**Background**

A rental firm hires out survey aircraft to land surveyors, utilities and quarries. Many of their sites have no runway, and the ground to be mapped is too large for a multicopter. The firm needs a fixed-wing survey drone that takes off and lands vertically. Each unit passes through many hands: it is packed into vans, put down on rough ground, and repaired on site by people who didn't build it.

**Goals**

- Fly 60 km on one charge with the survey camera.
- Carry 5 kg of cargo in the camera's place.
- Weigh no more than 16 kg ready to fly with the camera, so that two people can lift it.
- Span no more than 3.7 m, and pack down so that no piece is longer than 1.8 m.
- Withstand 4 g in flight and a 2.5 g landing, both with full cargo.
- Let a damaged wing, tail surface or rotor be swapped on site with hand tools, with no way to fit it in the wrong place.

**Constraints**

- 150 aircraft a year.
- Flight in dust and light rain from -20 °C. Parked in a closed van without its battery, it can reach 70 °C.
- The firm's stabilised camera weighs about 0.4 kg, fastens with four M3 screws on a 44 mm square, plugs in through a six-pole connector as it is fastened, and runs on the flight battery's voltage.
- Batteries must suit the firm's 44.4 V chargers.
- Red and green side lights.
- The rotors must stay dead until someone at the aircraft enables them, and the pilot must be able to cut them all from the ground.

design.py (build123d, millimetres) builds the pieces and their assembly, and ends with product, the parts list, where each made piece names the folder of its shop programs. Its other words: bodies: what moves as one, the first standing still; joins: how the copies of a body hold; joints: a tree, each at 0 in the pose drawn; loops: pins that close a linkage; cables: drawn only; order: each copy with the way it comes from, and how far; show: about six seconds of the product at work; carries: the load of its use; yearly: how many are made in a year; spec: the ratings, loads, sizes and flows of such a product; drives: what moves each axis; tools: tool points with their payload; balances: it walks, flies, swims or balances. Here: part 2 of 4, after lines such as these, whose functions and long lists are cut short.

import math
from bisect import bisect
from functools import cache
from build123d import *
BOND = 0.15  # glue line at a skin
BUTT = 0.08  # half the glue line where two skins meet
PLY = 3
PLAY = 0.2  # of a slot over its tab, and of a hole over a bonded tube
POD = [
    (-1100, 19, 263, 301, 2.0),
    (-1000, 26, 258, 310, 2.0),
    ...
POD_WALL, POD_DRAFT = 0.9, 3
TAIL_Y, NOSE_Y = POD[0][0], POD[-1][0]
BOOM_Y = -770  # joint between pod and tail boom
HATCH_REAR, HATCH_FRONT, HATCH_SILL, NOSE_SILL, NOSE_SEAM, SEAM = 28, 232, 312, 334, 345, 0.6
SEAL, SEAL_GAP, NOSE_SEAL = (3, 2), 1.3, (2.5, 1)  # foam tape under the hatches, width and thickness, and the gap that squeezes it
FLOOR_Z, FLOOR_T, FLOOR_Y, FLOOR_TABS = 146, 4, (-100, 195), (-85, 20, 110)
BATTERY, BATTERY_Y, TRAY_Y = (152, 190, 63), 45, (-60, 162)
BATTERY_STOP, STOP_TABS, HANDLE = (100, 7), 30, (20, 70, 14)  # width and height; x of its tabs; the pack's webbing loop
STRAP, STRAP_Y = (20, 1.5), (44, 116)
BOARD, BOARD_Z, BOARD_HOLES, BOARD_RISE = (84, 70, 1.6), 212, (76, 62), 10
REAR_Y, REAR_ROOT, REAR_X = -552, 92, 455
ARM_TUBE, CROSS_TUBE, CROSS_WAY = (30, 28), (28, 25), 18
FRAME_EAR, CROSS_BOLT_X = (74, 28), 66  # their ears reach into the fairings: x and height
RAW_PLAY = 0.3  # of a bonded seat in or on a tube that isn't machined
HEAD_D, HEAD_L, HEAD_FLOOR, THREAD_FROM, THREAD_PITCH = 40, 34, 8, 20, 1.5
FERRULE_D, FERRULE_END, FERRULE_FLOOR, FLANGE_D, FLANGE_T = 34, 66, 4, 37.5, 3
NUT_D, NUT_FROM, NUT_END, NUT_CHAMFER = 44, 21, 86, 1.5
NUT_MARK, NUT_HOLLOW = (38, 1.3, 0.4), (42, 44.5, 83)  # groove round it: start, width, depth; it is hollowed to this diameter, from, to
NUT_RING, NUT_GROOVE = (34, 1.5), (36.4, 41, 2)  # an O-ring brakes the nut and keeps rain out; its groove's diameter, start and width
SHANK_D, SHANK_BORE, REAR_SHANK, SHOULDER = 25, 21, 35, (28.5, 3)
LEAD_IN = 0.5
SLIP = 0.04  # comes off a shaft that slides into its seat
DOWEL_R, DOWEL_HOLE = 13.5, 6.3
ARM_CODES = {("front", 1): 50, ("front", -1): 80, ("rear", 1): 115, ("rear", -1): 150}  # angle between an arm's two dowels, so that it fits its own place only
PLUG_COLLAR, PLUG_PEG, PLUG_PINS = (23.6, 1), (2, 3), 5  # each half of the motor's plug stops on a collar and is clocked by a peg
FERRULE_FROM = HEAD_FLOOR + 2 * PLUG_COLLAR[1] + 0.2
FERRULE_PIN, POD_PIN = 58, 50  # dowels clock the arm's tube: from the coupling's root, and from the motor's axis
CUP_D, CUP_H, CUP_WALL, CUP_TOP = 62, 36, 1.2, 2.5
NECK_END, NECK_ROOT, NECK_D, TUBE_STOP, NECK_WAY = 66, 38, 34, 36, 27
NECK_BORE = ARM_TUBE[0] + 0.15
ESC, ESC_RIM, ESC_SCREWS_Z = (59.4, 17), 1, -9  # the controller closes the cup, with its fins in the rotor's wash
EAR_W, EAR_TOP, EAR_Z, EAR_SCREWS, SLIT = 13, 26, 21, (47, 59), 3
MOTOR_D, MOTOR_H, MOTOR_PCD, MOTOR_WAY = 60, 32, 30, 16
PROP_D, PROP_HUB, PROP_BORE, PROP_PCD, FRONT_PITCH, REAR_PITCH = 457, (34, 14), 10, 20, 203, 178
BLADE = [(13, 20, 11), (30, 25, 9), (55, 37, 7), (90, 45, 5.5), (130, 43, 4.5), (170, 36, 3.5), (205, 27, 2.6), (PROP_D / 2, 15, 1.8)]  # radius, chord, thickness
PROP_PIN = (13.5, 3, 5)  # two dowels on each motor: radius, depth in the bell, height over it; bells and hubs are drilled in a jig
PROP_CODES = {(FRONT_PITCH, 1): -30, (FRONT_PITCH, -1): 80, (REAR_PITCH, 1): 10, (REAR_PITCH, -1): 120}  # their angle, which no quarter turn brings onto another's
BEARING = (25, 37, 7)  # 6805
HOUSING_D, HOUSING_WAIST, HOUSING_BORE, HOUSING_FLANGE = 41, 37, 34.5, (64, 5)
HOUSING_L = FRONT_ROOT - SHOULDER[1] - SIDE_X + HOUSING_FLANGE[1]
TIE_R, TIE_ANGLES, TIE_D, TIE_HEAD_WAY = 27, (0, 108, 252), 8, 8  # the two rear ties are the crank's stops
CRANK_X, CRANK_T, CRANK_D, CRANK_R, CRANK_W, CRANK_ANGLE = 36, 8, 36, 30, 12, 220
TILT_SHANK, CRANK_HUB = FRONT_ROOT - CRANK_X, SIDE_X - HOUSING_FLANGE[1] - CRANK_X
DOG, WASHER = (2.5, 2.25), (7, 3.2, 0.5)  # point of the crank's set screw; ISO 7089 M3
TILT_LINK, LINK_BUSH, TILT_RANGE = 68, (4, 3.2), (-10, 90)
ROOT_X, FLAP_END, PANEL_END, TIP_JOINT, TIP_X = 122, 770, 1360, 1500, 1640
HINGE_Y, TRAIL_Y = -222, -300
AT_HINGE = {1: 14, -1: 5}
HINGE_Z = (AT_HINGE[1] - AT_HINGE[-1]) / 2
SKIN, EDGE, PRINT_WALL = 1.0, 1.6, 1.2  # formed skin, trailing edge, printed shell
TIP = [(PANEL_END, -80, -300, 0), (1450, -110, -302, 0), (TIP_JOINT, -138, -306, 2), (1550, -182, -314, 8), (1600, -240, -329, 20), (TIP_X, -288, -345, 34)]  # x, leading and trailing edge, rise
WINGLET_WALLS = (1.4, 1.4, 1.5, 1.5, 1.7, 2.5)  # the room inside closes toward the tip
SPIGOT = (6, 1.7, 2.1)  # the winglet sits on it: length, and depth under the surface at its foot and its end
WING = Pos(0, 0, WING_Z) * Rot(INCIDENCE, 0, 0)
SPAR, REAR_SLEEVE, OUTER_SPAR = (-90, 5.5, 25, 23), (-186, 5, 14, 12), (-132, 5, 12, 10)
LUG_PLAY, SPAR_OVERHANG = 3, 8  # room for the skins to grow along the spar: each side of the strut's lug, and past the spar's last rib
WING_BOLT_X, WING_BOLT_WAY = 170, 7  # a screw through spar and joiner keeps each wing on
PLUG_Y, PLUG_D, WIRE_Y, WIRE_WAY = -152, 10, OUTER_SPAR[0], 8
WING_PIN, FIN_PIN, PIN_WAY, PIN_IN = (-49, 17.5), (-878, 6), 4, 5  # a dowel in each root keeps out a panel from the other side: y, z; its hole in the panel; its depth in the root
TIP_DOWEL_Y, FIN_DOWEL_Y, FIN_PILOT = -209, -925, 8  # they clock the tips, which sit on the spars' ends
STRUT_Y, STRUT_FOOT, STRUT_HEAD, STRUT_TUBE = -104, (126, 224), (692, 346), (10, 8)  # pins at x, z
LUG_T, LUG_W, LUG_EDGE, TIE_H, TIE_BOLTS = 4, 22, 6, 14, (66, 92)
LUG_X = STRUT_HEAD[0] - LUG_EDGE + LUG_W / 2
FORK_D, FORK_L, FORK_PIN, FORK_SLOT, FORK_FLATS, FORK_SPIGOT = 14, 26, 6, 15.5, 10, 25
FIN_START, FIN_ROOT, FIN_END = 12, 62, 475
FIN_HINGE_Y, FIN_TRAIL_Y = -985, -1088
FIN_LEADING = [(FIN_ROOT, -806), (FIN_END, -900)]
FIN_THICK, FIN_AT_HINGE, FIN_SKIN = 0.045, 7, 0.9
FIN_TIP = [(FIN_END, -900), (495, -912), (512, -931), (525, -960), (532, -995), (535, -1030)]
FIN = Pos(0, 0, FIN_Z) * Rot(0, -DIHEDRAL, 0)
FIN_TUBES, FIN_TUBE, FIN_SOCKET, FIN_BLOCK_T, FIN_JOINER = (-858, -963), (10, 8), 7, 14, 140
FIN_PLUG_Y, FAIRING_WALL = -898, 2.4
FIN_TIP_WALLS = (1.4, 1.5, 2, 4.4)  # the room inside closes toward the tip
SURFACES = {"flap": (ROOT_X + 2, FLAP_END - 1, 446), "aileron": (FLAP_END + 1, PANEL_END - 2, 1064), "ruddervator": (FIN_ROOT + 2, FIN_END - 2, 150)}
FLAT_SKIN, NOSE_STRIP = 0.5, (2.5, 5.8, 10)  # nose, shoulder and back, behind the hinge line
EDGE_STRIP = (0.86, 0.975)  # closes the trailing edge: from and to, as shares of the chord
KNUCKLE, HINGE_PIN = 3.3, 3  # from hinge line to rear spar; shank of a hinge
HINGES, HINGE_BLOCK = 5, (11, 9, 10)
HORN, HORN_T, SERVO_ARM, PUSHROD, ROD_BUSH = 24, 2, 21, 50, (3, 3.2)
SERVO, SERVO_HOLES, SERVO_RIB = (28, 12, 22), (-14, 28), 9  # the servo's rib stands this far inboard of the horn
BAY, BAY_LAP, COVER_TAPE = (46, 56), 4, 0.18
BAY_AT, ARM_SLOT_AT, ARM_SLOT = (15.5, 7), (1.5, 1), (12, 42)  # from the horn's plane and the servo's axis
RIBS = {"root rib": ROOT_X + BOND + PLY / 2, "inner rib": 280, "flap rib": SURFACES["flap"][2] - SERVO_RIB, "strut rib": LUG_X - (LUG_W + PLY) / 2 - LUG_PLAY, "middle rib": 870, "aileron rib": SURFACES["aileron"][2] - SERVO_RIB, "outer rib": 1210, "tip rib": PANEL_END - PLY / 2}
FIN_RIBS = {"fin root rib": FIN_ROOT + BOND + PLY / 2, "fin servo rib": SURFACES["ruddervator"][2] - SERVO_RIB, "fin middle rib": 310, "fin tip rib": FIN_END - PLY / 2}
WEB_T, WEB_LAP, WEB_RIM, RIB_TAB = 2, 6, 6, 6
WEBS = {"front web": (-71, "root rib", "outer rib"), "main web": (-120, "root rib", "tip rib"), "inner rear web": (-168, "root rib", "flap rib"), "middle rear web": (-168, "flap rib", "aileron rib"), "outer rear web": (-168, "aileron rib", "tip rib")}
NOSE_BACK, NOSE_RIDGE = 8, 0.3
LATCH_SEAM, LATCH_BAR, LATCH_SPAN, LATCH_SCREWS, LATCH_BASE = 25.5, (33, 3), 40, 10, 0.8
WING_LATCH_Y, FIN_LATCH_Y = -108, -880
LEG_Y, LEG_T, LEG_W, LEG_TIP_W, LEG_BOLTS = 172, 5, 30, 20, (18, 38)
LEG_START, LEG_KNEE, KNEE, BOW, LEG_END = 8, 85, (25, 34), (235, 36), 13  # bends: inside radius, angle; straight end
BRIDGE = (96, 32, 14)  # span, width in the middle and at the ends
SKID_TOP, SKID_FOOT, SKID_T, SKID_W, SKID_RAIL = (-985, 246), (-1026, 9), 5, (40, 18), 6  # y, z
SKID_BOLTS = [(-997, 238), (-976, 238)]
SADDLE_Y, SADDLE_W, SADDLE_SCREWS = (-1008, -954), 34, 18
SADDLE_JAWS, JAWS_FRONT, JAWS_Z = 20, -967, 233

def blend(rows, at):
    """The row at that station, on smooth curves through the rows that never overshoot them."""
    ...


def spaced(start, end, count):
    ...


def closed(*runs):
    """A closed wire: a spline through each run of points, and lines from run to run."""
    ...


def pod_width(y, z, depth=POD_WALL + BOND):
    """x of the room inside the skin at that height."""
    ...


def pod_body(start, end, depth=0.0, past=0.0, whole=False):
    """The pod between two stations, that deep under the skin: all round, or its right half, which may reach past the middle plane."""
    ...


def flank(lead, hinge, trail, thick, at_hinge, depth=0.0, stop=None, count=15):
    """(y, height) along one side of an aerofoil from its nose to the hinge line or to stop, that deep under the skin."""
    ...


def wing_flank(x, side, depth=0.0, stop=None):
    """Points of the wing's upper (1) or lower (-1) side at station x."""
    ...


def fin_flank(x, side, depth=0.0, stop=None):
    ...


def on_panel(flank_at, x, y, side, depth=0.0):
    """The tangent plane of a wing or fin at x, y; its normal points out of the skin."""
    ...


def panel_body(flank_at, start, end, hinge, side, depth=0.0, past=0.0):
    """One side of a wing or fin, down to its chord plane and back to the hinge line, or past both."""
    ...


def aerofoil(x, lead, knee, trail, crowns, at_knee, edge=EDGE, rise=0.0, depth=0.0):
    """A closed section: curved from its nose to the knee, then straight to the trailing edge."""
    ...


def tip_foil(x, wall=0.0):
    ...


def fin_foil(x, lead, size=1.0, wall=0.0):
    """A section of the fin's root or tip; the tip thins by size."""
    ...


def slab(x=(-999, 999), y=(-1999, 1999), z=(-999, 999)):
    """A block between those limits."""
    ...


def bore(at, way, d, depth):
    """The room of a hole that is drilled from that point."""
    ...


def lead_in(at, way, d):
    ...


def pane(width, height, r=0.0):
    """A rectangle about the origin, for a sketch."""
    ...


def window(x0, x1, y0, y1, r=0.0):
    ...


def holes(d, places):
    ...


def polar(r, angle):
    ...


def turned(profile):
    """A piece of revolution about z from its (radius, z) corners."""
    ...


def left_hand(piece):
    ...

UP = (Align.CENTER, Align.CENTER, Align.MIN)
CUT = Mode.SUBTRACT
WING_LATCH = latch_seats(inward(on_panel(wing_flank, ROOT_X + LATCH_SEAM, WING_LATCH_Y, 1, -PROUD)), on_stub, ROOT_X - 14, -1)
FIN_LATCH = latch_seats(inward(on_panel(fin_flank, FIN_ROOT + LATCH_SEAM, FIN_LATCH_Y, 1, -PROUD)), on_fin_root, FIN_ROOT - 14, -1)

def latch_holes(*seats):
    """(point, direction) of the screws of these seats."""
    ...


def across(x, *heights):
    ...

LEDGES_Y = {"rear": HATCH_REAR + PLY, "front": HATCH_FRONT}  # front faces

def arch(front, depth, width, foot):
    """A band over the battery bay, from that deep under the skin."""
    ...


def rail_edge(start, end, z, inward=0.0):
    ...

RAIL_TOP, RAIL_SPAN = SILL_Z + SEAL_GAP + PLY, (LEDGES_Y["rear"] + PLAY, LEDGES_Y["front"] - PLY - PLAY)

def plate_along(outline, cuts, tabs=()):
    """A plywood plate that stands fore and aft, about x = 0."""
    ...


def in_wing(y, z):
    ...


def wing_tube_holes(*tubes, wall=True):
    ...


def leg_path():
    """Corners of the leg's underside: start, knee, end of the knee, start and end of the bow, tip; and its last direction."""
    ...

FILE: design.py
def make_leg():
    points, angle = leg_path()
    outer = [p + Vector(polar(LEG_T, 90 - a)) for p, a in zip(points, (0, 0, KNEE[1], KNEE[1], angle, angle))]
    with BuildPart() as leg:
        with BuildSketch(Plane.XZ):
            with BuildLine():
                for run, more in ((points, 0), (outer, LEG_T)):
                    for k in (0, 2, 4):
                        Line(run[k], run[k + 1])
                    RadiusArc(run[1], run[2], KNEE[0] + more)
                    RadiusArc(run[3], run[4], BOW[0] + more)
                Line(points[0], outer[0])
                Line(points[-1], outer[-1])
            make_face()
        extrude(amount=LEG_W / 2, both=True)
        with BuildSketch(Plane.YZ):
            side = [(LEG_W / 2, FLOOR_Z + 1), (LEG_W / 2, points[3].Y), (LEG_TIP_W / 2, points[4].Y + 1), (LEG_TIP_W / 2, -9)]
            Polygon(*side[::-1], *((-y, z) for y, z in side), align=None)
        extrude(amount=300, mode=Mode.INTERSECT)
        with Locations(*((x, 0, FLOOR_Z) for x in LEG_BOLTS)):
            Hole(2, LEG_T)  # tapped M4
    return leg.part


def make_leg_bridge():
    """Lies on the floor and carries the bending from one leg to the other"""
    span, middle, end = BRIDGE
    side = [(span / 2, end / 2), (LEG_BOLTS[0] + 4, middle / 2), (-LEG_BOLTS[0] - 4, middle / 2), (-span / 2, end / 2)]
    with BuildPart() as bridge:
        with BuildSketch() as outline:
            Polygon(*side, *((-x, -y) for x, y in side), align=None)
            fillet(outline.vertices(), 3)
            add(holes(4.5, [at for x in LEG_BOLTS for at in across(x, 0)]), mode=CUT)
        extrude(amount=LEG_T)
    return bridge.part


def make_tail_strut():
    top, foot = Vector(SKID_TOP), Vector(SKID_FOOT)
    at = lambda share, side: top + (foot - top) * share + Vector(side * ((SKID_W[0] + (SKID_W[1] - SKID_W[0]) * share) / 2 - SKID_RAIL), 0)
    with BuildPart() as strut:
        with BuildSketch(Plane.YZ):
            Polygon(*((p.X + s * w / 2, p.Y + h) for p, s, w, h in ((top, 1, SKID_W[0], 6), (top, -1, SKID_W[0], 6), (foot, -1, SKID_W[1], 0), (foot, 1, SKID_W[1], 0))), align=None)
            with Locations(foot):
                Circle(SKID_W[1] / 2)
            for a, b in ((0.09, 0.35), (0.4, 0.63), (0.68, 0.86)):
                slot = Face(Wire.make_polygon([at(a, 1), at(a, -1), at(b, -1), at(b, 1)]))
                add(slot.fillet_2d(3, slot.vertices()), mode=CUT)
            with Locations(*SKID_BOLTS):
                Circle(1.7, mode=CUT)
        extrude(amount=SKID_T / 2, both=True)
    return strut.part


def make_tail_saddle():
    seat = SKID_TOP[1] + 6.2
    with BuildPart() as saddle:
        with BuildSketch(Plane.XZ.offset(-SADDLE_Y[0])):
            side = [(SADDLE_W / 2, 270), (SADDLE_W / 2, 262), (SADDLE_SCREWS / 2 + 3, seat + 1)]
            Polygon(*side[::-1], *((-x, z) for x, z in side), align=None)
        extrude(amount=SADDLE_Y[0] - SADDLE_Y[1])
        with BuildSketch(Plane.XZ.offset(-SADDLE_Y[0])):
            add(window(-SADDLE_JAWS / 2, SADDLE_JAWS / 2, JAWS_Z, seat + 4, 1.5))
            add(window(-(SKID_T + PLAY) / 2, (SKID_T + PLAY) / 2, 0, seat), mode=CUT)
        extrude(amount=SADDLE_Y[0] - JAWS_FRONT)
        add(pod_body(SADDLE_Y[0] - 5, SADDLE_Y[1] + 5, -BOND, whole=True), mode=CUT)
        add([bore((-SADDLE_JAWS, y, z), (1, 0, 0), 3.4, 2 * SADDLE_JAWS) for y, z in SKID_BOLTS], mode=CUT)
        add([bore((x, FIN_TUBES[1], seat), (0, 0, 1), 3.2, 20) for x in (-SADDLE_SCREWS / 2, SADDLE_SCREWS / 2)], mode=CUT)
    return saddle.part


def make_strut_tie():
    """Carries the pull of both lift struts across the pod."""
    with BuildPart() as tie:
        with BuildSketch():
            SlotCenterToCenter(2 * STRUT_FOOT[0], TIE_H)
            add([*holes(4.2, across(STRUT_FOOT[0], 0)), *holes(3.4, [at for x in TIE_BOLTS for at in across(x, 0)])], mode=CUT)
        extrude(amount=LUG_T / 2, both=True)
    return tie.part


def lug_pin():
    """The strut's pin, from the axis of the wing's spar."""
    y, z = in_wing(*SPAR[:2])
    return STRUT_Y - y, STRUT_HEAD[1] - z


def lug_holes():
    """One for each wing: the strut takes the inboard one."""
    y, z = lug_pin()
    return [(y - LUG_T / 2, z, side * (LUG_W / 2 - LUG_EDGE)) for side in (1, -1)]


def make_strut_lug():
    y, z = lug_pin()
    with BuildPart() as lug:
        with BuildSketch():
            Circle(LUG_T / 2 - y)
            add(window(y - LUG_T / 2, y + LUG_T / 2, z - LUG_EDGE, 0))
        extrude(amount=LUG_W / 2, both=True)
        fillet(lug.edges().filter_by(Axis.Z).sort_by_distance((y + LUG_T / 2, -10, 0))[0], 3.5)
        Hole((SPAR[2] + 0.1) / 2)
        add([lead_in((0, 0, LUG_W / 2), (0, 0, -1), SPAR[2] + 0.1), *(bore(at, (1, 0, 0), 4.1, LUG_T) for at in lug_holes())], mode=CUT)
    return lug.part


FORK_PROFILE = [(0, 0), (FORK_D / 2 - 1, 0), (FORK_D / 2, -1), (FORK_D / 2, -FORK_L + 6), (STRUT_TUBE[0] / 2, -FORK_L), ((STRUT_TUBE[1] - 0.1) / 2, -FORK_L), ((STRUT_TUBE[1] - 0.1) / 2, -FORK_L - FORK_SPIGOT + 0.5), (STRUT_TUBE[1] / 2 - 0.55, -FORK_L - FORK_SPIGOT), (0, -FORK_L - FORK_SPIGOT)]


def make_strut_fork():
    with BuildPart() as fork:
        add(turned(FORK_PROFILE))
        add([slab(y=(-(LUG_T + 0.4) / 2, (LUG_T + 0.4) / 2), z=(-FORK_SLOT, 1)), slab(y=(FORK_FLATS / 2, 9), z=(-FORK_SLOT, 1)), slab(y=(-9, -FORK_FLATS / 2), z=(-FORK_SLOT, 1))], mode=CUT)
        add(bore((0, -9, -FORK_PIN), (0, 1, 0), 4.1, 18), mode=CUT)
    return fork.part


# ---------------------------------------------------------------- arms, couplings and tilt drive
def socket_profile(shank, shoulder):
    """The pod's half of a coupling: a hollow shank, and a head with an M40 x 1.5 thread."""
    r, head, seat, inner = (SHANK_D - (SLIP if shoulder else RAW_PLAY)) / 2, HEAD_D / 2, FERRULE_D / 2, SHANK_BORE / 2
    step = [(r, -SHOULDER[1]), (SHOULDER[0] / 2, -SHOULDER[1]), (SHOULDER[0] / 2, 0)] if shoulder else [(r, 0)]
    relief = [(head, THREAD_FROM - 4), (head - 1.2, THREAD_FROM - 4), (head - 1.2, THREAD_FROM), (head, THREAD_FROM)]
    return [(inner + 0.5, -shank), (r - 0.5, -shank), (r, -shank + 0.5), *step, (head - 1, 0), (head, 1), *relief, (head, HEAD_L - 1), (head - 1, HEAD_L), (seat + 0.5, HEAD_L), (seat, HEAD_L - 0.5), (seat, HEAD_FLOOR), (inner, HEAD_FLOOR), (inner, -shank + 0.5)]


def dowel_places(*codes):
    """One dowel stands at the top of every coupling; these stand so many degrees round from it."""
    return [polar(DOWEL_R, 90 + angle) for angle in (0, *codes)]


def socket_holes(which, side):
    """(point, direction, diameter, depth) of the holes that are drilled in a socket, drawn for the right one."""
    dowels = [((*at, HEAD_FLOOR), (0, 0, -1), 3.1, DOWEL_HOLE) for at in dowel_places(ARM_CODES[which, side])]
    cross = (*lock_pin(), DOG[0] + 0.2, 5) if which == "front" else ((SHANK_D / 2, 0, CROSS_BOLT_X - REAR_ROOT), (-1, 0, 0), 3.1, SHANK_D + 1)
    return [*dowels, ((0, -DOWEL_R, HEAD_FLOOR), (0, 0, -1), PLUG_PEG[0] + 0.1, FERRULE_FLOOR), cross]


def socket(which, side):
    with BuildPart() as piece:
        add(turned(socket_profile(TILT_SHANK, True) if which == "front" else socket_profile(REAR_SHANK, False)))
        add([bore(*hole) for hole in socket_holes(which, side)], mode=CUT)
    return piece.part


def lock_pin():
    """Where the crank's set screw enters the tilt shaft, and its direction."""
    way = Vector(*polar(1, CRANK_ANGLE + 180), 0)
    return way * SHANK_D / 2 + Vector(0, 0, CRANK_T / 2 - TILT_SHANK), -way


def make_right_tilt_shaft():
    return socket("front", 1)


def make_left_tilt_shaft():
    return left_hand(socket("front", -1))


def make_rear_socket():
    return socket("rear", 1)


def make_left_rear_socket():
    return left_hand(socket("rear", -1))


def ferrule_profile():
    """The nut draws its flange against the socket's rim."""
    r, tube_r, stop = (FERRULE_D - SLIP) / 2, (ARM_TUBE[0] + RAW_PLAY) / 2, FERRULE_FROM + FERRULE_FLOOR
    flange = [(r, HEAD_L), (FLANGE_D / 2, HEAD_L), (FLANGE_D / 2, HEAD_L + FLANGE_T), (r, HEAD_L + FLANGE_T)]
    return [(SHANK_BORE / 2, FERRULE_FROM), (r - 0.5, FERRULE_FROM), (r, FERRULE_FROM + 0.5), *flange, (r, FERRULE_END - 1), (r - 1, FERRULE_END), (tube_r + 0.4, FERRULE_END), (tube_r, FERRULE_END - 0.4), (tube_r, stop), (SHANK_BORE / 2, stop)]


def ferrule_holes():
    """It has a hole for each arm's code; two of them get a dowel."""
    floor = [*((at, 3) for at in dowel_places(*(side * angle for (_, side), angle in ARM_CODES.items()))), ((0, -DOWEL_R), PLUG_PEG[0] + 0.1)]
    return [*(((*at, FERRULE_FROM), (0, 0, 1), d, FERRULE_FLOOR) for at, d in floor), ((0, -FERRULE_D / 2, FERRULE_PIN), (0, 1, 0), 3, 4)]


def make_ferrule():
    with BuildPart() as ferrule:
        add(turned(ferrule_profile()))
        add([bore(*hole) for hole in ferrule_holes()], mode=CUT)
    return ferrule.part


def nut_profile():
    r, thread, lip, nose, seat = NUT_D / 2, HEAD_D / 2, (FERRULE_D + 0.3) / 2, ARM_TUBE[0] / 2 + RAW_PLAY, HEAD_L + FLANGE_T
    return [(thread + 0.3, NUT_FROM), (r - 0.5, NUT_FROM), (r, NUT_FROM + 0.5), (r, NUT_END - NUT_CHAMFER), (r - NUT_CHAMFER, NUT_END), (nose, NUT_END), (nose, NUT_HOLLOW[2]), (lip, NUT_HOLLOW[2]), (lip, seat), (thread + 0.2, seat), (thread + 0.2, seat - 3.15), (thread, seat - 3.15), (thread, NUT_FROM + 0.3)]


def make_collar_nut():
    d, start, width = NUT_GROOVE
    with BuildPart() as collar:
        add(turned(nut_profile()))
        add([bore((0, 0, start), (0, 0, 1), d, width), bore((0, 0, NUT_HOLLOW[1]), (0, 0, 1), NUT_HOLLOW[0], NUT_HOLLOW[2] - NUT_HOLLOW[1])], mode=CUT)
        with BuildSketch(Plane.XY.offset(NUT_MARK[0])):
            Circle(NUT_D)
            Circle(NUT_D / 2 - NUT_MARK[2], mode=CUT)
        extrude(amount=NUT_MARK[1], mode=CUT)
    return collar.part


def housing_profile():
    r, seat, flange, wide = HOUSING_D / 2, BEARING[1] / 2, HOUSING_FLANGE, BEARING[2]
    waist = [(r, 10), (HOUSING_WAIST / 2, 15), (HOUSING_WAIST / 2, HOUSING_L - 14), (r, HOUSING_L - 9)]
    inside = [(seat + 0.4, HOUSING_L), (seat, HOUSING_L - 0.4), (seat, HOUSING_L - wide), (HOUSING_BORE / 2, HOUSING_L - wide), (HOUSING_BORE / 2, wide), (seat, wide), (seat, 0.4), (seat + 0.4, 0)]
    return [(flange[0] / 2, 0), (flange[0] / 2, flange[1]), (r, flange[1]), *waist, (r, HOUSING_L - 0.5), (r - 0.5, HOUSING_L), *inside]


def make_bearing_housing():
    with BuildPart() as housing:
        add(turned(housing_profile()))
        with Locations(*(polar(TIE_R, a) for a in TIE_ANGLES)):
            Hole(2.2)
    return housing.part


def make_tilt_crank():
    with BuildPart() as crank:
        with BuildSketch() as outline:
            Circle(CRANK_D / 2)
            with Locations((CRANK_R / 2, 0)):
                SlotCenterToCenter(CRANK_R, CRANK_W)
            fillet([v for v in outline.vertices() if 0 < v.X < CRANK_D / 2], 3.5)
        extrude(amount=CRANK_T)
        Cylinder(SHOULDER[0] / 2, CRANK_HUB, align=UP)
        Hole(SHANK_D / 2)
        add(lead_in((0, 0, CRANK_HUB), (0, 0, -1), SHANK_D), mode=CUT)
        with Locations((CRANK_R, 0)):
            Hole(1.5)  # tapped M3
        add(bore((-CRANK_D / 2, 0, CRANK_T / 2), (1, 0, 0), 4, 8), mode=CUT)  # tapped M4
    return crank.part


def make_tilt_link():
    with BuildPart() as link:
        with BuildSketch():
            with Locations((TILT_LINK / 2, 0)):
                SlotCenterToCenter(TILT_LINK, 9)
            add(holes(LINK_BUSH[0], [(0, 0), (TILT_LINK, 0)]), mode=CUT)
        extrude(amount=3)
    return link.part


def cross_tube_holes():
    """One for the leads, and one for the bolt of each socket."""
    r = CROSS_TUBE[0] / 2
    return [((r, 0, 0), (-1, 0, 0), CROSS_WAY, r), *(((r, 0, z), (-1, 0, 0), 3.1, 2 * r + 1) for z in (-CROSS_BOLT_X, CROSS_BOLT_X))]


def make_cross_tube():
    with BuildPart() as piece:
        Cylinder(CROSS_TUBE[0] / 2, 2 * REAR_ROOT)
        Hole(CROSS_TUBE[1] / 2)
        add([bore(*hole) for hole in cross_tube_holes()], mode=CUT)
    return piece.part


def motor_screws():
    return [polar(MOTOR_PCD / 2, a) for a in (45, 135, 225, 315)]


def pod_plan():
    """The motor pod from above."""
    with BuildSketch() as plan:
        Circle(CUP_D / 2)
        with Locations((-NECK_END / 2, 0)):
            Rectangle(NECK_END, CUP_H)
        fillet([v for v in plan.vertices() if -NECK_END < v.X < 0], 7)
    return plan.sketch


def neck_section():
    """The split clamp, seen along the arm."""
    with BuildSketch() as neck:
        Circle(NECK_D / 2)
        with Locations((0, EAR_TOP / 2)):
            Rectangle(EAR_W, EAR_TOP)
        fillet([v for v in neck.vertices() if 0 < v.Y < EAR_TOP], 5.5)
    return neck.sketch


def motor_pod_holes():
    """For the clamp's screws, the controller's screws and the tube's dowel."""
    clamp = [((-x, -EAR_W / 2, EAR_Z), (0, 1, 0), 3.2, EAR_W + 2) for x in EAR_SCREWS]
    return [*clamp, *(((0, way * CUP_D / 2, ESC_SCREWS_Z), (0, -way, 0), 3.2, 4) for way in (1, -1)), ((-POD_PIN, 0, -NECK_D / 2), (0, 0, 1), 3, 4)]


def make_motor_pod():
    top = CUP_H / 2
    with BuildPart() as pod:
        extrude(pod_plan(), top, both=True)
        add(slab(x=(-99, -NECK_ROOT)), mode=CUT)
        extrude(Plane.YZ.offset(-NECK_END) * neck_section(), NECK_END - NECK_ROOT, dir=(1, 0, 0))
        add(bore((0, 0, -top), (0, 0, 1), CUP_D - 2 * CUP_WALL, CUP_H - CUP_TOP), mode=CUT)
        add([bore((-NECK_END, 0, 0), (1, 0, 0), d, depth) for d, depth in ((NECK_BORE, NECK_END - TUBE_STOP), (NECK_WAY, NECK_END - 20))], mode=CUT)
        add(lead_in((-NECK_END, 0, 0), (1, 0, 0), NECK_BORE), mode=CUT)
        with BuildSketch(Plane.XY.offset(ARM_TUBE[0] / 2 - 0.5)):
            with Locations((-NECK_END, 0)):
                SlotOverall(2 * (NECK_END - NECK_ROOT - 2), SLIT)
        extrude(amount=EAR_TOP, mode=CUT)
        Hole(MOTOR_WAY / 2)
        with Locations(*motor_screws()):
            Hole(2.25)
        add([bore(*hole) for hole in motor_pod_holes()], mode=CUT)
    return pod.part


def prop_screws():
    return [polar(PROP_PCD / 2, a) for a in (45, 135, 225, 315)]


def prop_pins(code):
    """Opposite each other, for balance."""
    return [polar(PROP_PIN[0], code + turn) for turn in (0, 180)]


def make_propeller_washer():
    with BuildPart() as washer:
        with BuildSketch():
            Circle(PROP_HUB[0] / 2 - 1)
            add([*holes(3.2, prop_screws()), *holes(6, [(0, 0)])], mode=CUT)
        extrude(amount=2)
    return washer.part


# ---------------------------------------------------------------- wing and fins
def wing_bays():
    return [(SURFACES[name][2], HINGE_Y + PUSHROD) for name in ("flap", "aileron")]


FIN_BAY = (SURFACES["ruddervator"][2], FIN_HINGE_Y + PUSHROD)


def bay_middle(x, y):
    """The bay lies outboard of the rib, so that the servo can be drawn out of it."""
    return x + BAY_AT[0], y + BAY_AT[1]


def bay_windows(*bays):
    return [Pos(bay_middle(*at)) * pane(*BAY, 4) for at in bays]


def lower_wing_windows():
    lug = Plane(WING).to_local_coords(Vector(LUG_X, STRUT_Y, STRUT_HEAD[1] + 10))
    return [*bay_windows(*wing_bays()), Pos(lug.X, lug.Y) * pane(LUG_W + 2 * LUG_PLAY, 8, 3.2)]


def wing_bolt_way():
    return [(wing_flank(WING_BOLT_X, -1, -1, SPAR[0])[-1], (0, 0, 1), WING_BOLT_WAY, 6)]


def panel_skin(flank_at, start, end, hinge, side, wall, windows=(), seats=(), drilled=()):
    with BuildPart() as skin:
        add(panel_body(flank_at, start, end, hinge, side))
        add(panel_body(flank_at, start, end, hinge, side, wall, 1), mode=CUT)
        add(slab(x=(0, 1999), z=(-BUTT, BUTT)), mode=CUT)
        for outline in windows:
            extrude(outline, 40, both=True, mode=CUT)
        for hole in (*((at, way, 3.4, 5) for at, way in latch_holes(*seats)), *drilled):
            add(bore(*hole), mode=CUT)
    return skin.part


WING_PANEL = (wing_flank, ROOT_X + BOND, PANEL_END - BOND, HINGE_Y)
FIN_PANEL = (fin_flank, FIN_ROOT + BOND, FIN_END - BOND, FIN_HINGE_Y)


@cache
def make_right_upper_skin():
    return panel_skin(*WING_PANEL, 1, SKIN, seats=WING_LATCH[:1])


@cache
def make_right_lower_skin():
    return panel_skin(*WING_PANEL, -1, SKIN, lower_wing_windows(), drilled=wing_bolt_way())


@cache
def make_right_inner_fin_skin():
    return panel_skin(*FIN_PANEL, 1, FIN_SKIN, seats=FIN_LATCH[:1])


@cache
def make_right_outer_fin_skin():
    return panel_skin(*FIN_PANEL, -1, FIN_SKIN, bay_windows(FIN_BAY))


def make_left_upper_skin():
    return left_hand(make_right_upper_skin())


def make_left_lower_skin():
    return left_hand(make_right_lower_skin())


def make_left_inner_fin_skin():
    return left_hand(make_right_inner_fin_skin())


def make_left_outer_fin_skin():
    return left_hand(make_right_outer_fin_skin())


def nose_backing(flank_at, start, end, hinge, wall, past=0.0):
    """Both skins are bonded onto it along the leading edge"""
    wires = []
    for x in spaced(start - past, end + past, max(round((end - start) / 70), 2)):
        back = flank_at(x, 1)[0].Y - NOSE_BACK
        upper, lower = (flank_at(x, side, wall + BOND, back)[::2] for side in (1, -1))
        wires.append(closed(upper, [Vector(x, back - NOSE_RIDGE, 0)], lower[::-1]))
    with BuildPart() as strip:
        add(Solid.make_loft(wires))
    return strip.part


@cache
def make_right_nose_strip():
    return nose_backing(*WING_PANEL, SKIN)


def make_left_nose_strip():
    return left_hand(make_right_nose_strip())


def make_fin_nose_strip():
    return nose_backing(*FIN_PANEL, FIN_SKIN)


def web_edge(x, y, side):
    return side * min(abs(wing_flank(x, side, SKIN + BOND, y + dy)[-1].Z) for dy in (-WEB_T / 2, WEB_T / 2))


def web_ribs(name):
    """The ribs that a web crosses."""
    _, first, last = WEBS[name]
    return [rib for rib, x in RIBS.items() if RIBS[first] < x < RIBS[last]]


def web(name):
    """Its slots set the ribs' stations; the rear ones bridge the servos. It stands about y = 0"""
    y, first, last = WEBS[name]
    start, end, crossed = RIBS[first] + PLY / 2, RIBS[last] - PLY / 2, [RIBS[rib] for rib in web_ribs(name)]
    lower, upper = ([(x, web_edge(x, y, side)) for x in spaced(start, end, round((end - start) / 70) + 2)] for side in (-1, 1))
    cuts = [window(x - (PLY + PLAY) / 2, x + (PLY + PLAY) / 2, -30, web_edge(x, y, 1) - WEB_LAP) for x in crossed]
    bays = [(x - SERVO_RIB - SERVO[2], x + BAY_AT[0] + BAY[0] / 2) for x, at in wing_bays() if abs(at + BAY_AT[1] - y) < BAY[1] / 2]
    cuts += [window(*span, -30, HINGE_Z + SERVO[1] / 2 + 1, 3) for span in bays]
    for a, b in zip([start, *crossed], [*crossed, end]):
        for x in spaced(a + 20, b - 20, round((b - a) / 30)):
            low, high = web_edge(x, y, -1), web_edge(x, y, 1)
            if not any(p - 12 < x < q + 12 for p, q in bays):
                cuts += holes(int(high - low) - 2 * WEB_RIM, [(x, (low + high) / 2)])
    with BuildPart() as piece:
        with BuildSketch(Plane.XZ):
            add(Face(closed(lower, upper[::-1])))
            add(cuts, mode=CUT)
        extrude(amount=WEB_T / 2, both=True)
    return piece.part


def make_front_web():
    return web("front web")


def make_main_web():
    return web("main web")


def make_inner_rear_web():
    return web("inner rear web")


def make_middle_rear_web():
    return web("middle rear web")


def make_outer_rear_web():
    return web("outer rear web")


def rib(flank_at, x, hinge, wall, middle, cuts):
    """A rib from the nose strip to the rear spar, which its tab goes through"""
    upper, lower = ([(p.Y, p.Z) for p in flank_at(x + PLY / 2, side, wall + BOND, hinge + KNUCKLE + PLY)] for side in (1, -1))
    nose = window(flank_at(x + PLY / 2, 1)[0].Y - NOSE_BACK - NOSE_RIDGE - BUTT, 99, -30, 30)
    return plate_along(Face(closed(upper, lower[::-1])), [nose, *cuts], [Pos(hinge + KNUCKLE + PLY, middle) * pane(2 * PLY, RIB_TAB)])


def servo_cuts(y, z):
    return [Pos(y + 7, z) * pane(SERVO[0] + 0.4, SERVO[1] + 0.4), *holes(2.2, [(y + u, z) for u in SERVO_HOLES])]


def wing_rib(name):
    x = RIBS[name]
    tubes = [tube for tube, a, b in ((SPAR, "root rib", "aileron rib"), (REAR_SLEEVE, "root rib", "inner rib"), (OUTER_SPAR, "middle rib", "tip rib")) if RIBS[a] <= x <= RIBS[b]]
    cuts = wing_tube_holes(*tubes)
    cuts += holes(PLUG_D + PLAY, [(PLUG_Y, HINGE_Z)] * (x <= RIBS["inner rib"])) + holes(WIRE_WAY, [(WIRE_Y, OUTER_SPAR[1])] * (RIBS["root rib"] < x < RIBS["middle rib"]))
    cuts += [window(y - (WEB_T + PLAY) / 2, y + (WEB_T + PLAY) / 2, web_edge(x, y, 1) - WEB_LAP, 40) for key, (y, *_) in WEBS.items() if name in web_ribs(key)]
    cuts += holes(3, [(TIP_DOWEL_Y, HINGE_Z)] * (name == "tip rib")) + holes(PIN_WAY, [WING_PIN] * (name == "root rib"))
    if name in ("flap rib", "aileron rib"):
        cuts += servo_cuts(HINGE_Y + PUSHROD, HINGE_Z)
    elif x > RIBS["inner rib"]:
        cuts.append(Pos(-175, 3) * pane(52, 9, 4))
    if x < RIBS["aileron rib"]:
        cuts.append(Pos(-49, 4.5) * pane(32, 14, 6))
    return rib(wing_flank, x, HINGE_Y, SKIN, HINGE_Z, cuts)


def fin_rib(name):
    x = FIN_RIBS[name]
    cuts = holes(FIN_TUBE[0] + PLAY, [(y, 0) for y in FIN_TUBES[x > FIN_RIBS["fin servo rib"] :]])
    if name == "fin root rib":
        cuts += holes(PLUG_D + PLAY, [(FIN_PLUG_Y, 0)]) + holes(PIN_WAY, [FIN_PIN])
    if name == "fin servo rib":
        cuts += servo_cuts(FIN_BAY[1], 0)
    if name == "fin tip rib":
        cuts += holes(3, [(FIN_DOWEL_Y, 0)])
    return rib(fin_flank, x, FIN_HINGE_Y, FIN_SKIN, 0, cuts)


def hinge_stations(name):
    start, end, horn = SURFACES[name]
    return [horn + 20 if abs(x - horn) < 35 else x for x in spaced(start + 30, end - 30, HINGES)]


def make_hinge_block():
    """Backs the rear spar, so that a hinge is bonded over its whole shank"""
    with BuildPart() as block:
        with BuildSketch(Plane.XZ):
            Rectangle(HINGE_BLOCK[0], HINGE_BLOCK[2])
            Circle((HINGE_PIN + 0.1) / 2, mode=CUT)
        extrude(amount=-HINGE_BLOCK[1])
    return block.part

def rear_spar(flank_at, start, end, hinge, wall, middle, surfaces, ribs):
    """Closes the skins ahead of the hinges and carries them; it stands about y = 0"""
    height = {side: min(abs(flank_at(x, side, wall + BOND, hinge + KNUCKLE)[-1].Z) for x in (start, end)) for side in (1, -1)}
    with BuildPart() as spar:
        with BuildSketch(Plane.XZ):
            add(window(start, end, -height[-1], height[1]))
            add(holes(HINGE_PIN + 0.1, [(x, middle) for name in surfaces for x in hinge_stations(name)]), mode=CUT)
            with Locations(*((x, middle) for x in ribs.values())):
                Rectangle(PLY + PLAY, RIB_TAB + PLAY, mode=CUT)
        extrude(amount=PLY / 2, both=True)
    return spar.part


def make_rear_spar():
    return rear_spar(*WING_PANEL, SKIN, HINGE_Z, ("flap", "aileron"), RIBS)


def make_fin_rear_spar():
    return rear_spar(*FIN_PANEL, FIN_SKIN, 0, ("ruddervator",), FIN_RIBS)


def make_servo_cover():
    """The slot lets the servo's arm out."""
    with BuildPart() as cover:
        with BuildSketch():
            RectangleRounded(BAY[0] + 2 * BAY_LAP, BAY[1] + 2 * BAY_LAP, 6)
            with Locations(Vector(ARM_SLOT_AT) - Vector(BAY_AT)):
                RectangleRounded(*ARM_SLOT, 3, mode=CUT)
        extrude(amount=FLAT_SKIN / 2, both=True)
    return cover.part


def tip_wire(x):
    lead, trail, rise = blend(TIP, x)
    return Vector(x, lead + (trail - lead) * 0.35, rise + 1)


@cache
def make_right_wing_tip():
    """The tip is printed in two lengths"""
    with BuildPart() as tip:
        add(Solid.make_loft([tip_foil(x) for x in spaced(PANEL_END, TIP_JOINT, 6)]))
        length, foot, end = SPIGOT
        add(Solid.make_loft([tip_foil(TIP_JOINT, foot), tip_foil(TIP_JOINT + length, end)]))
        ramp = 2 * length  # the wall thickens over this length, to carry the spigot
        add(Solid.make_loft([tip_foil(x, PRINT_WALL) for x in spaced(PANEL_END + 1.2, TIP_JOINT + 1, 6)]) & slab(x=(0, TIP_JOINT - ramp)), mode=CUT)
        add(Solid.make_loft([tip_foil(TIP_JOINT + x, wall) for x, wall in ((-ramp - 0.2, PRINT_WALL), (-1, end + PRINT_WALL), (length + 1, end + PRINT_WALL))], ruled=True), mode=CUT)
        add([bore((PANEL_END - 1, y, z), (1, 0, 0), d, 4) for y, z, d in ((*OUTER_SPAR[:2], OUTER_SPAR[2] + PLAY), (TIP_DOWEL_Y, HINGE_Z, 3 + PLAY))], mode=CUT)
        skid = on_panel(wing_flank, PANEL_END, -132, -1).origin
        with BuildSketch(Plane.XZ.offset(-skid.Y)):  # guards the tip when it touches the ground
            Polygon((1418, -7.8), (1448, -19), (1454, -19), (1462, -6.2), align=None)
        extrude(amount=4, both=True)
    return tip.part


@cache
def make_right_winglet():
    room = TIP_X - 34
    end, thin = tip_wire(room), dict.fromkeys((1, -1), 0.9)
    ridge = aerofoil(room, end.Y + 16, end.Y - 20, end.Y - 30, thin, thin, rise=end.Z)
    with BuildPart() as winglet:
        add(Solid.make_loft([tip_foil(x) for x in spaced(TIP_JOINT, TIP_X, 8)]))
        add(Solid.make_loft([*(tip_foil(x, wall) for x, wall in zip(spaced(TIP_JOINT - 1, room, 7), WINGLET_WALLS)), ridge]), mode=CUT)
        way = tip_wire(TIP_X) - tip_wire(room - 8)
        add(bore(tip_wire(room - 8), way, 3, way.length + 4), mode=CUT)
    return winglet.part


def make_left_wing_tip():
    return left_hand(make_right_wing_tip())


def make_left_winglet():
    return left_hand(make_right_winglet())


def make_fin_tip():
    size = lambda lead: ((lead - FIN_TRAIL_Y) / (FIN_TIP[0][1] - FIN_TRAIL_Y)) ** 0.9
    with BuildPart() as tip:
        add(Solid.make_loft([fin_foil(x, lead, size(lead)) for x, lead in FIN_TIP]))
        add(Solid.make_loft([fin_foil(x + PRINT_WALL * (x == FIN_END), lead, size(lead), wall) for (x, lead), wall in zip(FIN_TIP, FIN_TIP_WALLS)]), mode=CUT)
        add([bore((FIN_END - 1, y, 0), (1, 0, 0), d + PLAY, 3) for y, d in ((FIN_TUBES[1], FIN_TUBE[0]), (FIN_DOWEL_Y, 3))], mode=CUT)
    return tip.part


def fin_fairing(wall=0.0):
    """Fairs the fin into the boom; with a wall, the room inside it."""
    stations = [(FIN_START, FIN_LEADING[0][1] + 14), (FIN_ROOT, FIN_LEADING[0][1])]
    body = Solid.make_loft([fin_foil(x - 1.6 * bool(wall), lead, wall=wall) for x, lead in stations], ruled=True)
    return body if wall else body - FIN.inverse() * pod_body(TAIL_Y, BOOM_Y, -BOND, 5)


@cache
def make_right_fin_root():
    """Takes the fin's joiners, plug and latch keeper. The fairing is printed in two lengths"""
    webs = [slab(y=(y - half, y + half)) for y, half in (*((y, FIN_TUBE[1] - 1) for y in FIN_TUBES), (FIN_LATCH_Y, LATCH_SCREWS - 1))]
    room = fin_fairing(FAIRING_WALL) - webs
    with BuildPart() as root:
        add(fin_fairing() & slab(y=(FIN_HINGE_Y, 0)))
        saddle = min(root.faces(), key=lambda face: face.center().X)
        chamfer(saddle.edges().filter_by(lambda edge: edge.center().Y > FIN_HINGE_Y + 1), 0.7)
        add(room, mode=CUT)
        add([bore((0, y, 0), (1, 0, 0), FIN_TUBE[1] + PLAY, 99) for y in FIN_TUBES], mode=CUT)
        add([bore((FIN_ROOT - PIN_IN, *FIN_PIN), (1, 0, 0), 3, PIN_IN + 1), bore((FIN_ROOT - 3, FIN_PLUG_Y, 0), (1, 0, 0), PLUG_D + PLAY, 4), *(bore(at, way, 2.4, 12) for at, way in latch_holes(FIN_LATCH[1]))], mode=CUT)
    return root.part


def make_right_fin_fillet():
    with BuildPart() as tail:
        add(fin_fairing() & slab(y=(TAIL_Y, FIN_HINGE_Y)))
        add(fin_fairing(PRINT_WALL + 0.4), mode=CUT)
    return tail.part


def make_left_fin_root():
    return left_hand(make_right_fin_root())


def make_left_fin_fillet():
    return left_hand(make_right_fin_fillet())


# ---------------------------------------------------------------- control surfaces, about their hinge line and middle plane
def wedge(name):
    """Half thickness at the hinge line, and chord."""
    return (FIN_AT_HINGE, FIN_HINGE_Y - FIN_TRAIL_Y) if name == "ruddervator" else ((AT_HINGE[1] + AT_HINGE[-1]) / 2, HINGE_Y - TRAIL_Y)


def under_flat_skin(name, behind):
    half, chord = wedge(name)
    return (half - FLAT_SKIN) + (0.15 + FLAT_SKIN - half) * behind / chord


def strip_section(name):
    nose, shoulder, back = NOSE_STRIP
    side = [(-nose, 2.6), (-shoulder, under_flat_skin(name, shoulder)), (-back, under_flat_skin(name, back))]
    return side + [(y, -z) for y, z in side[::-1]]


def nose_strip(name):
    start, end, _ = SURFACES[name]
    with BuildPart() as strip:
        with BuildSketch(Plane.YZ.offset(start)):
            Polygon(*strip_section(name), align=None)
        extrude(amount=end - start)
        add([bore((x, 0, 0), (0, -1, 0), HINGE_PIN + 0.1, 20) for x in hinge_stations(name)], mode=CUT)
    return strip.part


def edge_section(name):
    side = [(-y, under_flat_skin(name, y)) for y in (share * wedge(name)[1] for share in EDGE_STRIP)]
    return side + [(y, -z) for y, z in side[::-1]]


def edge_strip(name):
    """Both skins are bonded onto it, which closes the surface's torsion box"""
    start, end, _ = SURFACES[name]
    with BuildPart() as strip:
        with BuildSketch(Plane.YZ.offset(start)):
            Polygon(*edge_section(name), align=None)
        extrude(amount=end - start)
    return strip.part


def flat_skin_seat(name, side):
    """The middle plane of a surface's flat skin, from its front edge."""
    a, b = (Vector(0, -y, side * under_flat_skin(name, y)) for y in (NOSE_STRIP[1], wedge(name)[1]))
    return Plane(a, (1, 0, 0), Vector(1, 0, 0).cross(a - b)).offset(side * FLAT_SKIN / 2)


def flat_skin(name, slotted):
    start, end, horn = SURFACES[name]
    with BuildPart() as skin:
        with BuildSketch():
            add(window(start, end, NOSE_STRIP[1] - wedge(name)[1], 0))
            if slotted:
                add(window(horn - HORN_T / 2 - PLAY, horn + HORN_T / 2 + PLAY, -32, 1), mode=CUT)
        extrude(amount=FLAT_SKIN / 2, both=True)
    return skin.part


def wedge_corners(name):
    tail = wedge(name)[1] * EDGE_STRIP[0]
    return [(-y, s * under_flat_skin(name, y)) for y, s in ((NOSE_STRIP[2], -1), (NOSE_STRIP[2], 1), (tail, 1), (tail, -1))]


def wedge_rib(name):
    with BuildPart() as piece:
        with BuildSketch(Plane.YZ):
            Polygon(*wedge_corners(name), align=None)
        extrude(amount=PLY / 2, both=True)
    return piece.part


def droop(name):
    """How far the surface's middle plane slopes down from the chord plane."""
    return 0 if name == "ruddervator" else math.degrees(math.atan2(HINGE_Z, HINGE_Y - TRAIL_Y))


def horn_eye(name):
    return polar(HORN, -90 - droop(name))


def horn(name):
    """A rib of the surface that reaches down through its skin to the pushrod."""
    eye, low = Vector(horn_eye(name)), lambda y: (-y, -under_flat_skin(name, y))
    with BuildPart() as piece:
        with BuildSketch(Plane.YZ):
            Polygon(*wedge_corners(name), align=None)
            Polygon(low(NOSE_STRIP[1] + 2), low(36), *(tuple(eye + polar(3.5, a))[:2] for a in (-110, 30)), align=None)
            with Locations(eye):
                Circle(3.6)
                Circle(1, mode=CUT)  # tapped M2
        extrude(amount=HORN_T / 2, both=True)
    return piece.part


def make_root_rib():
    return wing_rib("root rib")


def make_inner_rib():
    return wing_rib("inner rib")


def make_flap_rib():
    return wing_rib("flap rib")


def make_strut_rib():
    return wing_rib("strut rib")


def make_middle_rib():
    return wing_rib("middle rib")


def make_aileron_rib():
    return wing_rib("aileron rib")


def make_outer_rib():
    return wing_rib("outer rib")


def make_tip_rib():
    return wing_rib("tip rib")


def make_fin_root_rib():
    return fin_rib("fin root rib")


def make_fin_servo_rib():
    return fin_rib("fin servo rib")


def make_fin_middle_rib():
    return fin_rib("fin middle rib")


def make_fin_tip_rib():
    return fin_rib("fin tip rib")


def make_flap_strip():
    return nose_strip("flap")


def make_flap_edge_strip():
    return edge_strip("flap")


def make_flap_skin():
    return flat_skin("flap", False)


def make_flap_horn_skin():
    return flat_skin("flap", True)


def make_aileron_strip():
    return nose_strip("aileron")


def make_aileron_edge_strip():
    return edge_strip("aileron")


def make_aileron_skin():
    return flat_skin("aileron", False)


def make_aileron_horn_skin():
    return flat_skin("aileron", True)


def make_ruddervator_strip():
    return nose_strip("ruddervator")


def make_ruddervator_edge_strip():
    return edge_strip("ruddervator")


def make_ruddervator_skin():
    return flat_skin("ruddervator", False)


def make_ruddervator_horn_skin():
    return flat_skin("ruddervator", True)


def make_wing_wedge():
    return wedge_rib("aileron")


def make_wing_horn():
    return horn("aileron")


def make_tail_wedge():
    return wedge_rib("ruddervator")


def make_tail_horn():
    return horn("ruddervator")


def make_power_board():
    with BuildPart() as board:
        with BuildSketch():
            RectangleRounded(*BOARD[:2], 3)
            with GridLocations(*BOARD_HOLES, 2, 2):
                Circle(1.6, mode=CUT)
        extrude(amount=BOARD[2])
    return board.part


# ---------------------------------------------------------------- bought parts
def hex_socket(af, top, depth):
    return Solid.extrude(Face(Wire.make_polygon([(*polar(af / math.sqrt(3), 60 * k), top) for k in range(6)])), (0, 0, -depth))


def cap_screw(d, length):
    """ISO 4762."""
    head = {2: 3.8, 3: 5.5, 4: 7}[d] / 2
    return turned([(0, -length), (d / 2 - d / 8, -length), (d / 2, d / 8 - length), (d / 2, 0), (head, 0), (head, 0.9 * d), (head - d / 10, d), (0, d)]) - hex_socket({2: 1.5, 3: 2.5, 4: 3}[d], d, d / 2)


def button_screw(d, length):
    """ISO 7380."""
    r, h = 0.95 * d, 0.55 * d
    return turned([(0, -length), (d / 2 - d / 8, -length), (d / 2, d / 8 - length), (d / 2, 0), (r, 0), (r, 0.15 * h), (0.9 * r, 0.4 * h), (0.42 * r, h), (0, h)]) - hex_socket({3: 2, 4: 2.5}[d], h, 0.6 * h)


def tapping_screw(d, length):
    r, h = 0.95 * d, 0.83 * d
    cross = [Pos(0, 0, h) * Box(*size, h) for size in ((d, d / 4), (d / 4, d))]
    return turned([(0, -length), (d / 10, -length), (d / 2, 0.8 * d - length), (d / 2, 0), (r, 0), (r, 0.58 * h), (0.66 * r, h), (0, h)]) - cross


def dog_screw():
    """ISO 4028 M4 x 8; its shoulder lies at z = 0."""
    top = 8 - DOG[1]
    return turned([(0, -DOG[1]), (DOG[0] / 2, -DOG[1]), (DOG[0] / 2, 0), (2, 0), (2, top), (0, top)]) - hex_socket(2, top, 2.5)


def dowel(length):
    """ISO 2338, 3 across."""
    return turned([(0, 0), (1.2, 0), (1.5, 0.3), (1.5, length - 0.3), (1.2, length), (0, length)])


def end_seal(end):
    return arch(LEDGES_Y[end], POD_WALL + SEAL_GAP - SEAL[1], SEAL[1], HATCH_SILL + BOND)


def sill_seal():
    return extrude(Face(closed(rail_edge(*RAIL_SPAN, RAIL_TOP), rail_edge(*RAIL_SPAN, RAIL_TOP, SEAL[0])[::-1])), SEAL[1] / 2, both=True)


def nose_seal():
    """Lies on the pod's cut edge, in the seam round the nose hatch."""
    def edge(inward):
        z, rear, tip = NOSE_SILL + SEAM / 2, HATCH_FRONT + PLY + PLAY, NOSE_SEAM + 10
        while blend(POD, tip)[2] < z:
            tip -= 0.05
        side = [(pod_width(y, z, 0), y) for y in (tip - (tip - rear) * t**2 for t in spaced(0.1, 1, 10))]
        side = [(x - inward * x / side[-1][0], y - inward * (y - rear) / (tip - rear)) for x, y in side]
        return [*side[::-1], (0, tip - inward), *((-x, y) for x, y in side)]

    return extrude(Face(closed(edge(0), edge(NOSE_SEAL[0])[::-1])), NOSE_SEAL[1], dir=(0, 0, 1))


def nut(d, af, height, collar=0.0):
    with BuildPart() as piece:
        with BuildSketch():
            RegularPolygon(af / 2, 6, major_radius=False)
        extrude(amount=height)
        if collar:
            Cone(0.47 * af, 0.42 * af, height + collar, align=UP)
        Hole(d / 2)
    return piece.part


def tube(outside, inside, length):
    return turned([(inside / 2, 0), (outside / 2, 0), (outside / 2, length), (inside / 2, length)])


def carbon_tube(name):
    """Joiners have a lead-in at both ends."""
    outside, inside, length = CARBON[name]
    with BuildPart() as piece:
        add(tube(outside, inside, length))
        if "joiner" in name:
            chamfer(piece.edges().filter_by(GeomType.CIRCLE).group_by(SortBy.RADIUS)[-1], LEAD_IN)
        for z, depth in CARBON_HOLES.get(name, ()):
            add(bore((0, -outside / 2, z), (0, 1, 0), 3.1, depth), mode=CUT)
    return piece.part


def motor_stator():
    with BuildPart() as stator:
        Cone(25, MOTOR_D / 2 - 1, 5, align=UP)
        Cylinder(19, 7, align=UP)
        Cylinder(9, 25, align=UP)
        with BuildSketch(Plane.XY.offset(9)):
            Circle(26)
            with PolarLocations(22, 24):
                Rectangle(10, 1.6, mode=CUT)
        extrude(amount=15)
        with Locations((0, 0, 2)):
            Cylinder(4.03, 30, align=UP, mode=CUT)
        add([bore((x, y, 0), (0, 0, 1), 4, 6.5) for x, y in motor_screws()], mode=CUT)
    return stator.part


def motor_bell():
    r = MOTOR_D / 2
    with BuildPart() as bell:
        add(turned([(0, 2.1), (4, 2.1), (4, 25.05), (14, 25.05), (14, 27), (26.5, 27), (26.5, 6), (r, 6), (r, 27), (r - 4, 30), (17, 31), (17, MOTOR_H), (PROP_BORE / 2 - 0.02, MOTOR_H), (PROP_BORE / 2 - 0.02, MOTOR_H + 9), (0, MOTOR_H + 9)]))
        with BuildSketch(Plane.XY.offset(26)):
            with PolarLocations(21.5, 8):
                SlotOverall(11, 6, rotation=90)
        extrude(amount=6, mode=CUT)
        add([bore((x, y, MOTOR_H), (0, 0, -1), 3, 6) for x, y in prop_screws()], mode=CUT)
        add([bore((x, y, MOTOR_H), (0, 0, -1), 3, PROP_PIN[1]) for code in PROP_CODES.values() for x, y in prop_pins(code)], mode=CUT)
    return bell.part


def propeller(pitch, hand):
    """Two laminated blades; hand 1 turns anticlockwise, seen from above."""
    sections = []
    for r in spaced(BLADE[0][0], BLADE[-1][0], 13):
        chord, thick = blend(BLADE, r)
        angle = min(math.degrees(math.atan2(pitch, 2 * math.pi * r)), (r - BLADE[0][0]) * 0.6)
        sides = [[(0, hand * (y + 0.42 * chord), s * z - 0.12 * thick) for y, z in flank(0, -0.96 * chord, -chord, k * thick / chord, 0.3 + (s * 0.1), count=7)] for s, k in ((1, 0.62), (-1, 0.38))]
        sections.append(Pos(r, 0, PROP_HUB[1] / 2) * Rot(hand * angle, 0, 0) * closed(sides[0], sides[1][::-1]))
    blade = Solid.make_loft(sections)
    with BuildPart() as prop:
        Cylinder(PROP_HUB[0] / 2, PROP_HUB[1], rotation=(0, 0, 90), align=UP)
        add([blade, Rot(0, 0, 180) * blade])
        add([bore((x, y, 0), (0, 0, 1), d, PROP_HUB[1]) for x, y, d in ((0, 0, PROP_BORE), *((*at, 3.2) for at in prop_screws()))], mode=CUT)
        add([bore((x, y, 0), (0, 0, 1), 3 + PLAY, PROP_PIN[2] + PLAY) for x, y in prop_pins(PROP_CODES[pitch, hand])], mode=CUT)
    return prop.part


def servo_case(size, offset, top, ears, ear_t, screws, screw_d):
    """About its output axis, with the underside of its ears at z = 0."""
    with BuildPart() as case:
        with Locations((offset, 0, -size[2])):
            Box(size[0], size[1], size[2] + top, align=UP)
        fillet(case.edges().filter_by(Axis.Z), 1)
        with Locations((offset, 0, 0)):
            Box(ears, size[1] - 1, ear_t, align=UP)
        with Locations(*screws):
            Hole(screw_d / 2)
        with Locations((0, 0, top)):
            Hole(size[1] * 0.15 + 0.03, 6)
    return case.part


def servo_output(shaft, top, arm, arm_z, width, pin):
    """The splined shaft with its arm and centre screw."""
    with BuildPart() as output:
        with BuildSketch(Plane.XY.offset(arm_z[0])):
            Circle(0.8 * shaft + 1.5)
            with Locations((arm / 2, 0)):
                SlotCenterToCenter(arm, width)
        extrude(amount=arm_z[1] - arm_z[0])
        add([bore((0, 0, top - 5.9), (0, 0, 1), shaft, 7), bore((0, 0, top + 0.1), (0, 0, 1), shaft + 2, arm_z[0] - top)])
        add(hex_socket(shaft / 2.4, arm_z[1], 1.5), mode=CUT)
        with Locations((arm, 0)):
            Hole(pin / 2)
    return output.part


def pushrod():
    """An M2 rod with an eye at each end."""
    with BuildPart() as rod:
        with Locations((0, 0), (PUSHROD, 0)):
            Cylinder(2.6, 3)
        add([bore((x, 0, 0), (1, 0, 0), d, length) for x, d, length in ((1.8, 2.8, 12), (PUSHROD - 13.8, 2.8, 12), (12, 2, PUSHROD - 24))])
        with Locations((0, 0), (PUSHROD, 0)):
            Hole(ROD_BUSH[0] / 2)
    return rod.part


def hinge_fork():
    """Along x from its pin, which lies on z."""
    with BuildPart() as fork:
        Cylinder(2.2, 4.6)
        add(slab((0, KNUCKLE), (-1.5, 1.5), (-2.3, 2.3)))
        add(slab((-3, 2.4), (-3, 3), (-0.9, 0.9)), mode=CUT)
        Cylinder(0.8, 4.6)
        add(bore((KNUCKLE, 0, 0), (1, 0, 0), HINGE_PIN, 11))
    return fork.part


def hinge_tongue():
    with BuildPart() as tongue:
        Cylinder(2.2, 1.7)
        add(slab((-NOSE_STRIP[0], 0), (-1.2, 1.2), (-0.85, 0.85)))
        add(bore((-NOSE_STRIP[0], 0, 0), (-1, 0, 0), HINGE_PIN, 12))
        Hole(0.85)
    return tongue.part


def latch_plate(x0, x1):
    return extrude(window(x0, x1, -9, 9, 2) - holes(3.2, [(0, -LATCH_SCREWS / 2), (0, LATCH_SCREWS / 2)]), LATCH_BASE)


def draw_latch():
    """Shut: its lever lies over centre and its wire bail pulls along x."""
    plate = latch_plate(-4, 20)
    with BuildPart() as latch:
        add(plate)
        with BuildSketch(Plane.XZ):
            Polygon((4, LATCH_BASE), (19, LATCH_BASE), (19, 4), (16, 6), (6, 5), (3.5, 6), (3, 5.2), (4, 4), align=None)
        extrude(amount=4.5, both=True)
        with BuildSketch(Plane.XY.offset(LATCH_BAR[1] - 0.7)):
            add(window(10, LATCH_BAR[0] + 0.7, -7, 7, 2.4))
            add(window(11.4, LATCH_BAR[0] - 0.7, -5.6, 5.6, 1), mode=CUT)
        extrude(amount=1.4)
    return latch.part


def latch_keeper():
    x, plate = LATCH_BAR[0] - LATCH_SPAN - 0.74, latch_plate(-9, 4)
    with BuildPart() as keeper:
        add(plate)
        with BuildSketch(Plane.XZ):
            Polygon((x - 1.2, 0.4), (x, 0.4), (x, 5.6), (x + 1.4, 5.6), (x + 1.4, 6.6), (x - 1.2, 6.6), align=None)
        extrude(amount=3.5, both=True)
    return keeper.part


def boxed_unit(size, screws=0, fins=0, on_top=()):
    """A cased electronic unit that stands on z = 0, with two M3 threads under it. Its keyed sockets are in both ends, or in rows on top."""
    with BuildPart() as unit:
        Box(*size, align=UP)
        fillet(unit.edges().filter_by(Axis.Z), 2)
        if fins:
            with Locations((0, 0, size[2])), GridLocations(0, (size[1] - 4) / fins, 1, fins):
                Box(size[0] - (20 if on_top else 10), 2, 6, mode=CUT)
        else:
            chamfer(unit.edges().group_by(Axis.Z)[-1], 1)
        if on_top:
            with Locations(*((x, 0, size[2]) for x in on_top)), GridLocations(0, (size[1] - 6) / 4, 1, 4):
                Box(4.5, (size[1] - 6) / 4 - 1.5, 2, mode=CUT)
        else:
            with GridLocations(size[0], 0, 2, 1), Locations((0, 0, size[2] / 2)):
                Box(2, min(size[1] - 6, 14), 4.5, mode=CUT)
        if screws:
            add([bore((x, 0, 0), (0, 0, 1), 3, 6) for x in (-screws / 2, screws / 2)], mode=CUT)
    return unit.part


def motor_controller():
    """Its rim lies under z = 0; the arm's lead plugs into the block on top, and the motor's three into the middle."""
    d, height = ESC
    with BuildPart() as unit:
        add(turned([(0, -ESC_RIM), (CUP_D / 2, -ESC_RIM), (CUP_D / 2, 0), (d / 2, 0), (d / 2, height - LEAD_IN), (d / 2 - LEAD_IN, height), (0, height)]))
        with BuildSketch(Plane.XY.offset(-ESC_RIM)):
            with GridLocations(5, 0, 10, 1):
                Rectangle(3, d)
            Circle(d / 2 - 3, mode=Mode.INTERSECT)
        extrude(amount=6, mode=CUT)
        with Locations((-d / 4, 0, height)):
            Box(10, 16, 9, align=UP)
        with Locations((0, 0, height)):
            Box(12, 6, 2, mode=CUT)
        add([bore((0, way * d / 2, CUP_H / 2 + ESC_SCREWS_Z), (0, -way, 0), 3, 6) for way in (1, -1)], mode=CUT)
    return unit.part


def battery():
    with BuildPart() as pack:
        Box(*BATTERY, align=UP)
        fillet(pack.edges().filter_by(Axis.Y), 4)
        width, span, rise = HANDLE
        with BuildSketch(Plane.XZ.offset(BATTERY_Y - sum(STRAP_Y) / 2)):
            add(window(-span / 2, span / 2, BATTERY[2] - rise, BATTERY[2] + rise, 8))
            add(window(STRAP[1] - span / 2, span / 2 - STRAP[1], BATTERY[2] - rise, BATTERY[2] + rise - STRAP[1], 8 - STRAP[1]), mode=CUT)
        extrude(amount=width / 2, both=True)
    return pack.part


def battery_strap():
    with BuildPart() as strap:
        with BuildSketch(Plane.XZ):
            add(window(-BATTERY[0] / 2 - STRAP[1], BATTERY[0] / 2 + STRAP[1], -STRAP[1], PLY + BATTERY[2] + STRAP[1], STRAP[1]))
            add(window(-BATTERY[0] / 2, BATTERY[0] / 2, 0, PLY + BATTERY[2]), mode=CUT)
        extrude(amount=STRAP[0] / 2, both=True)
    return strap.part
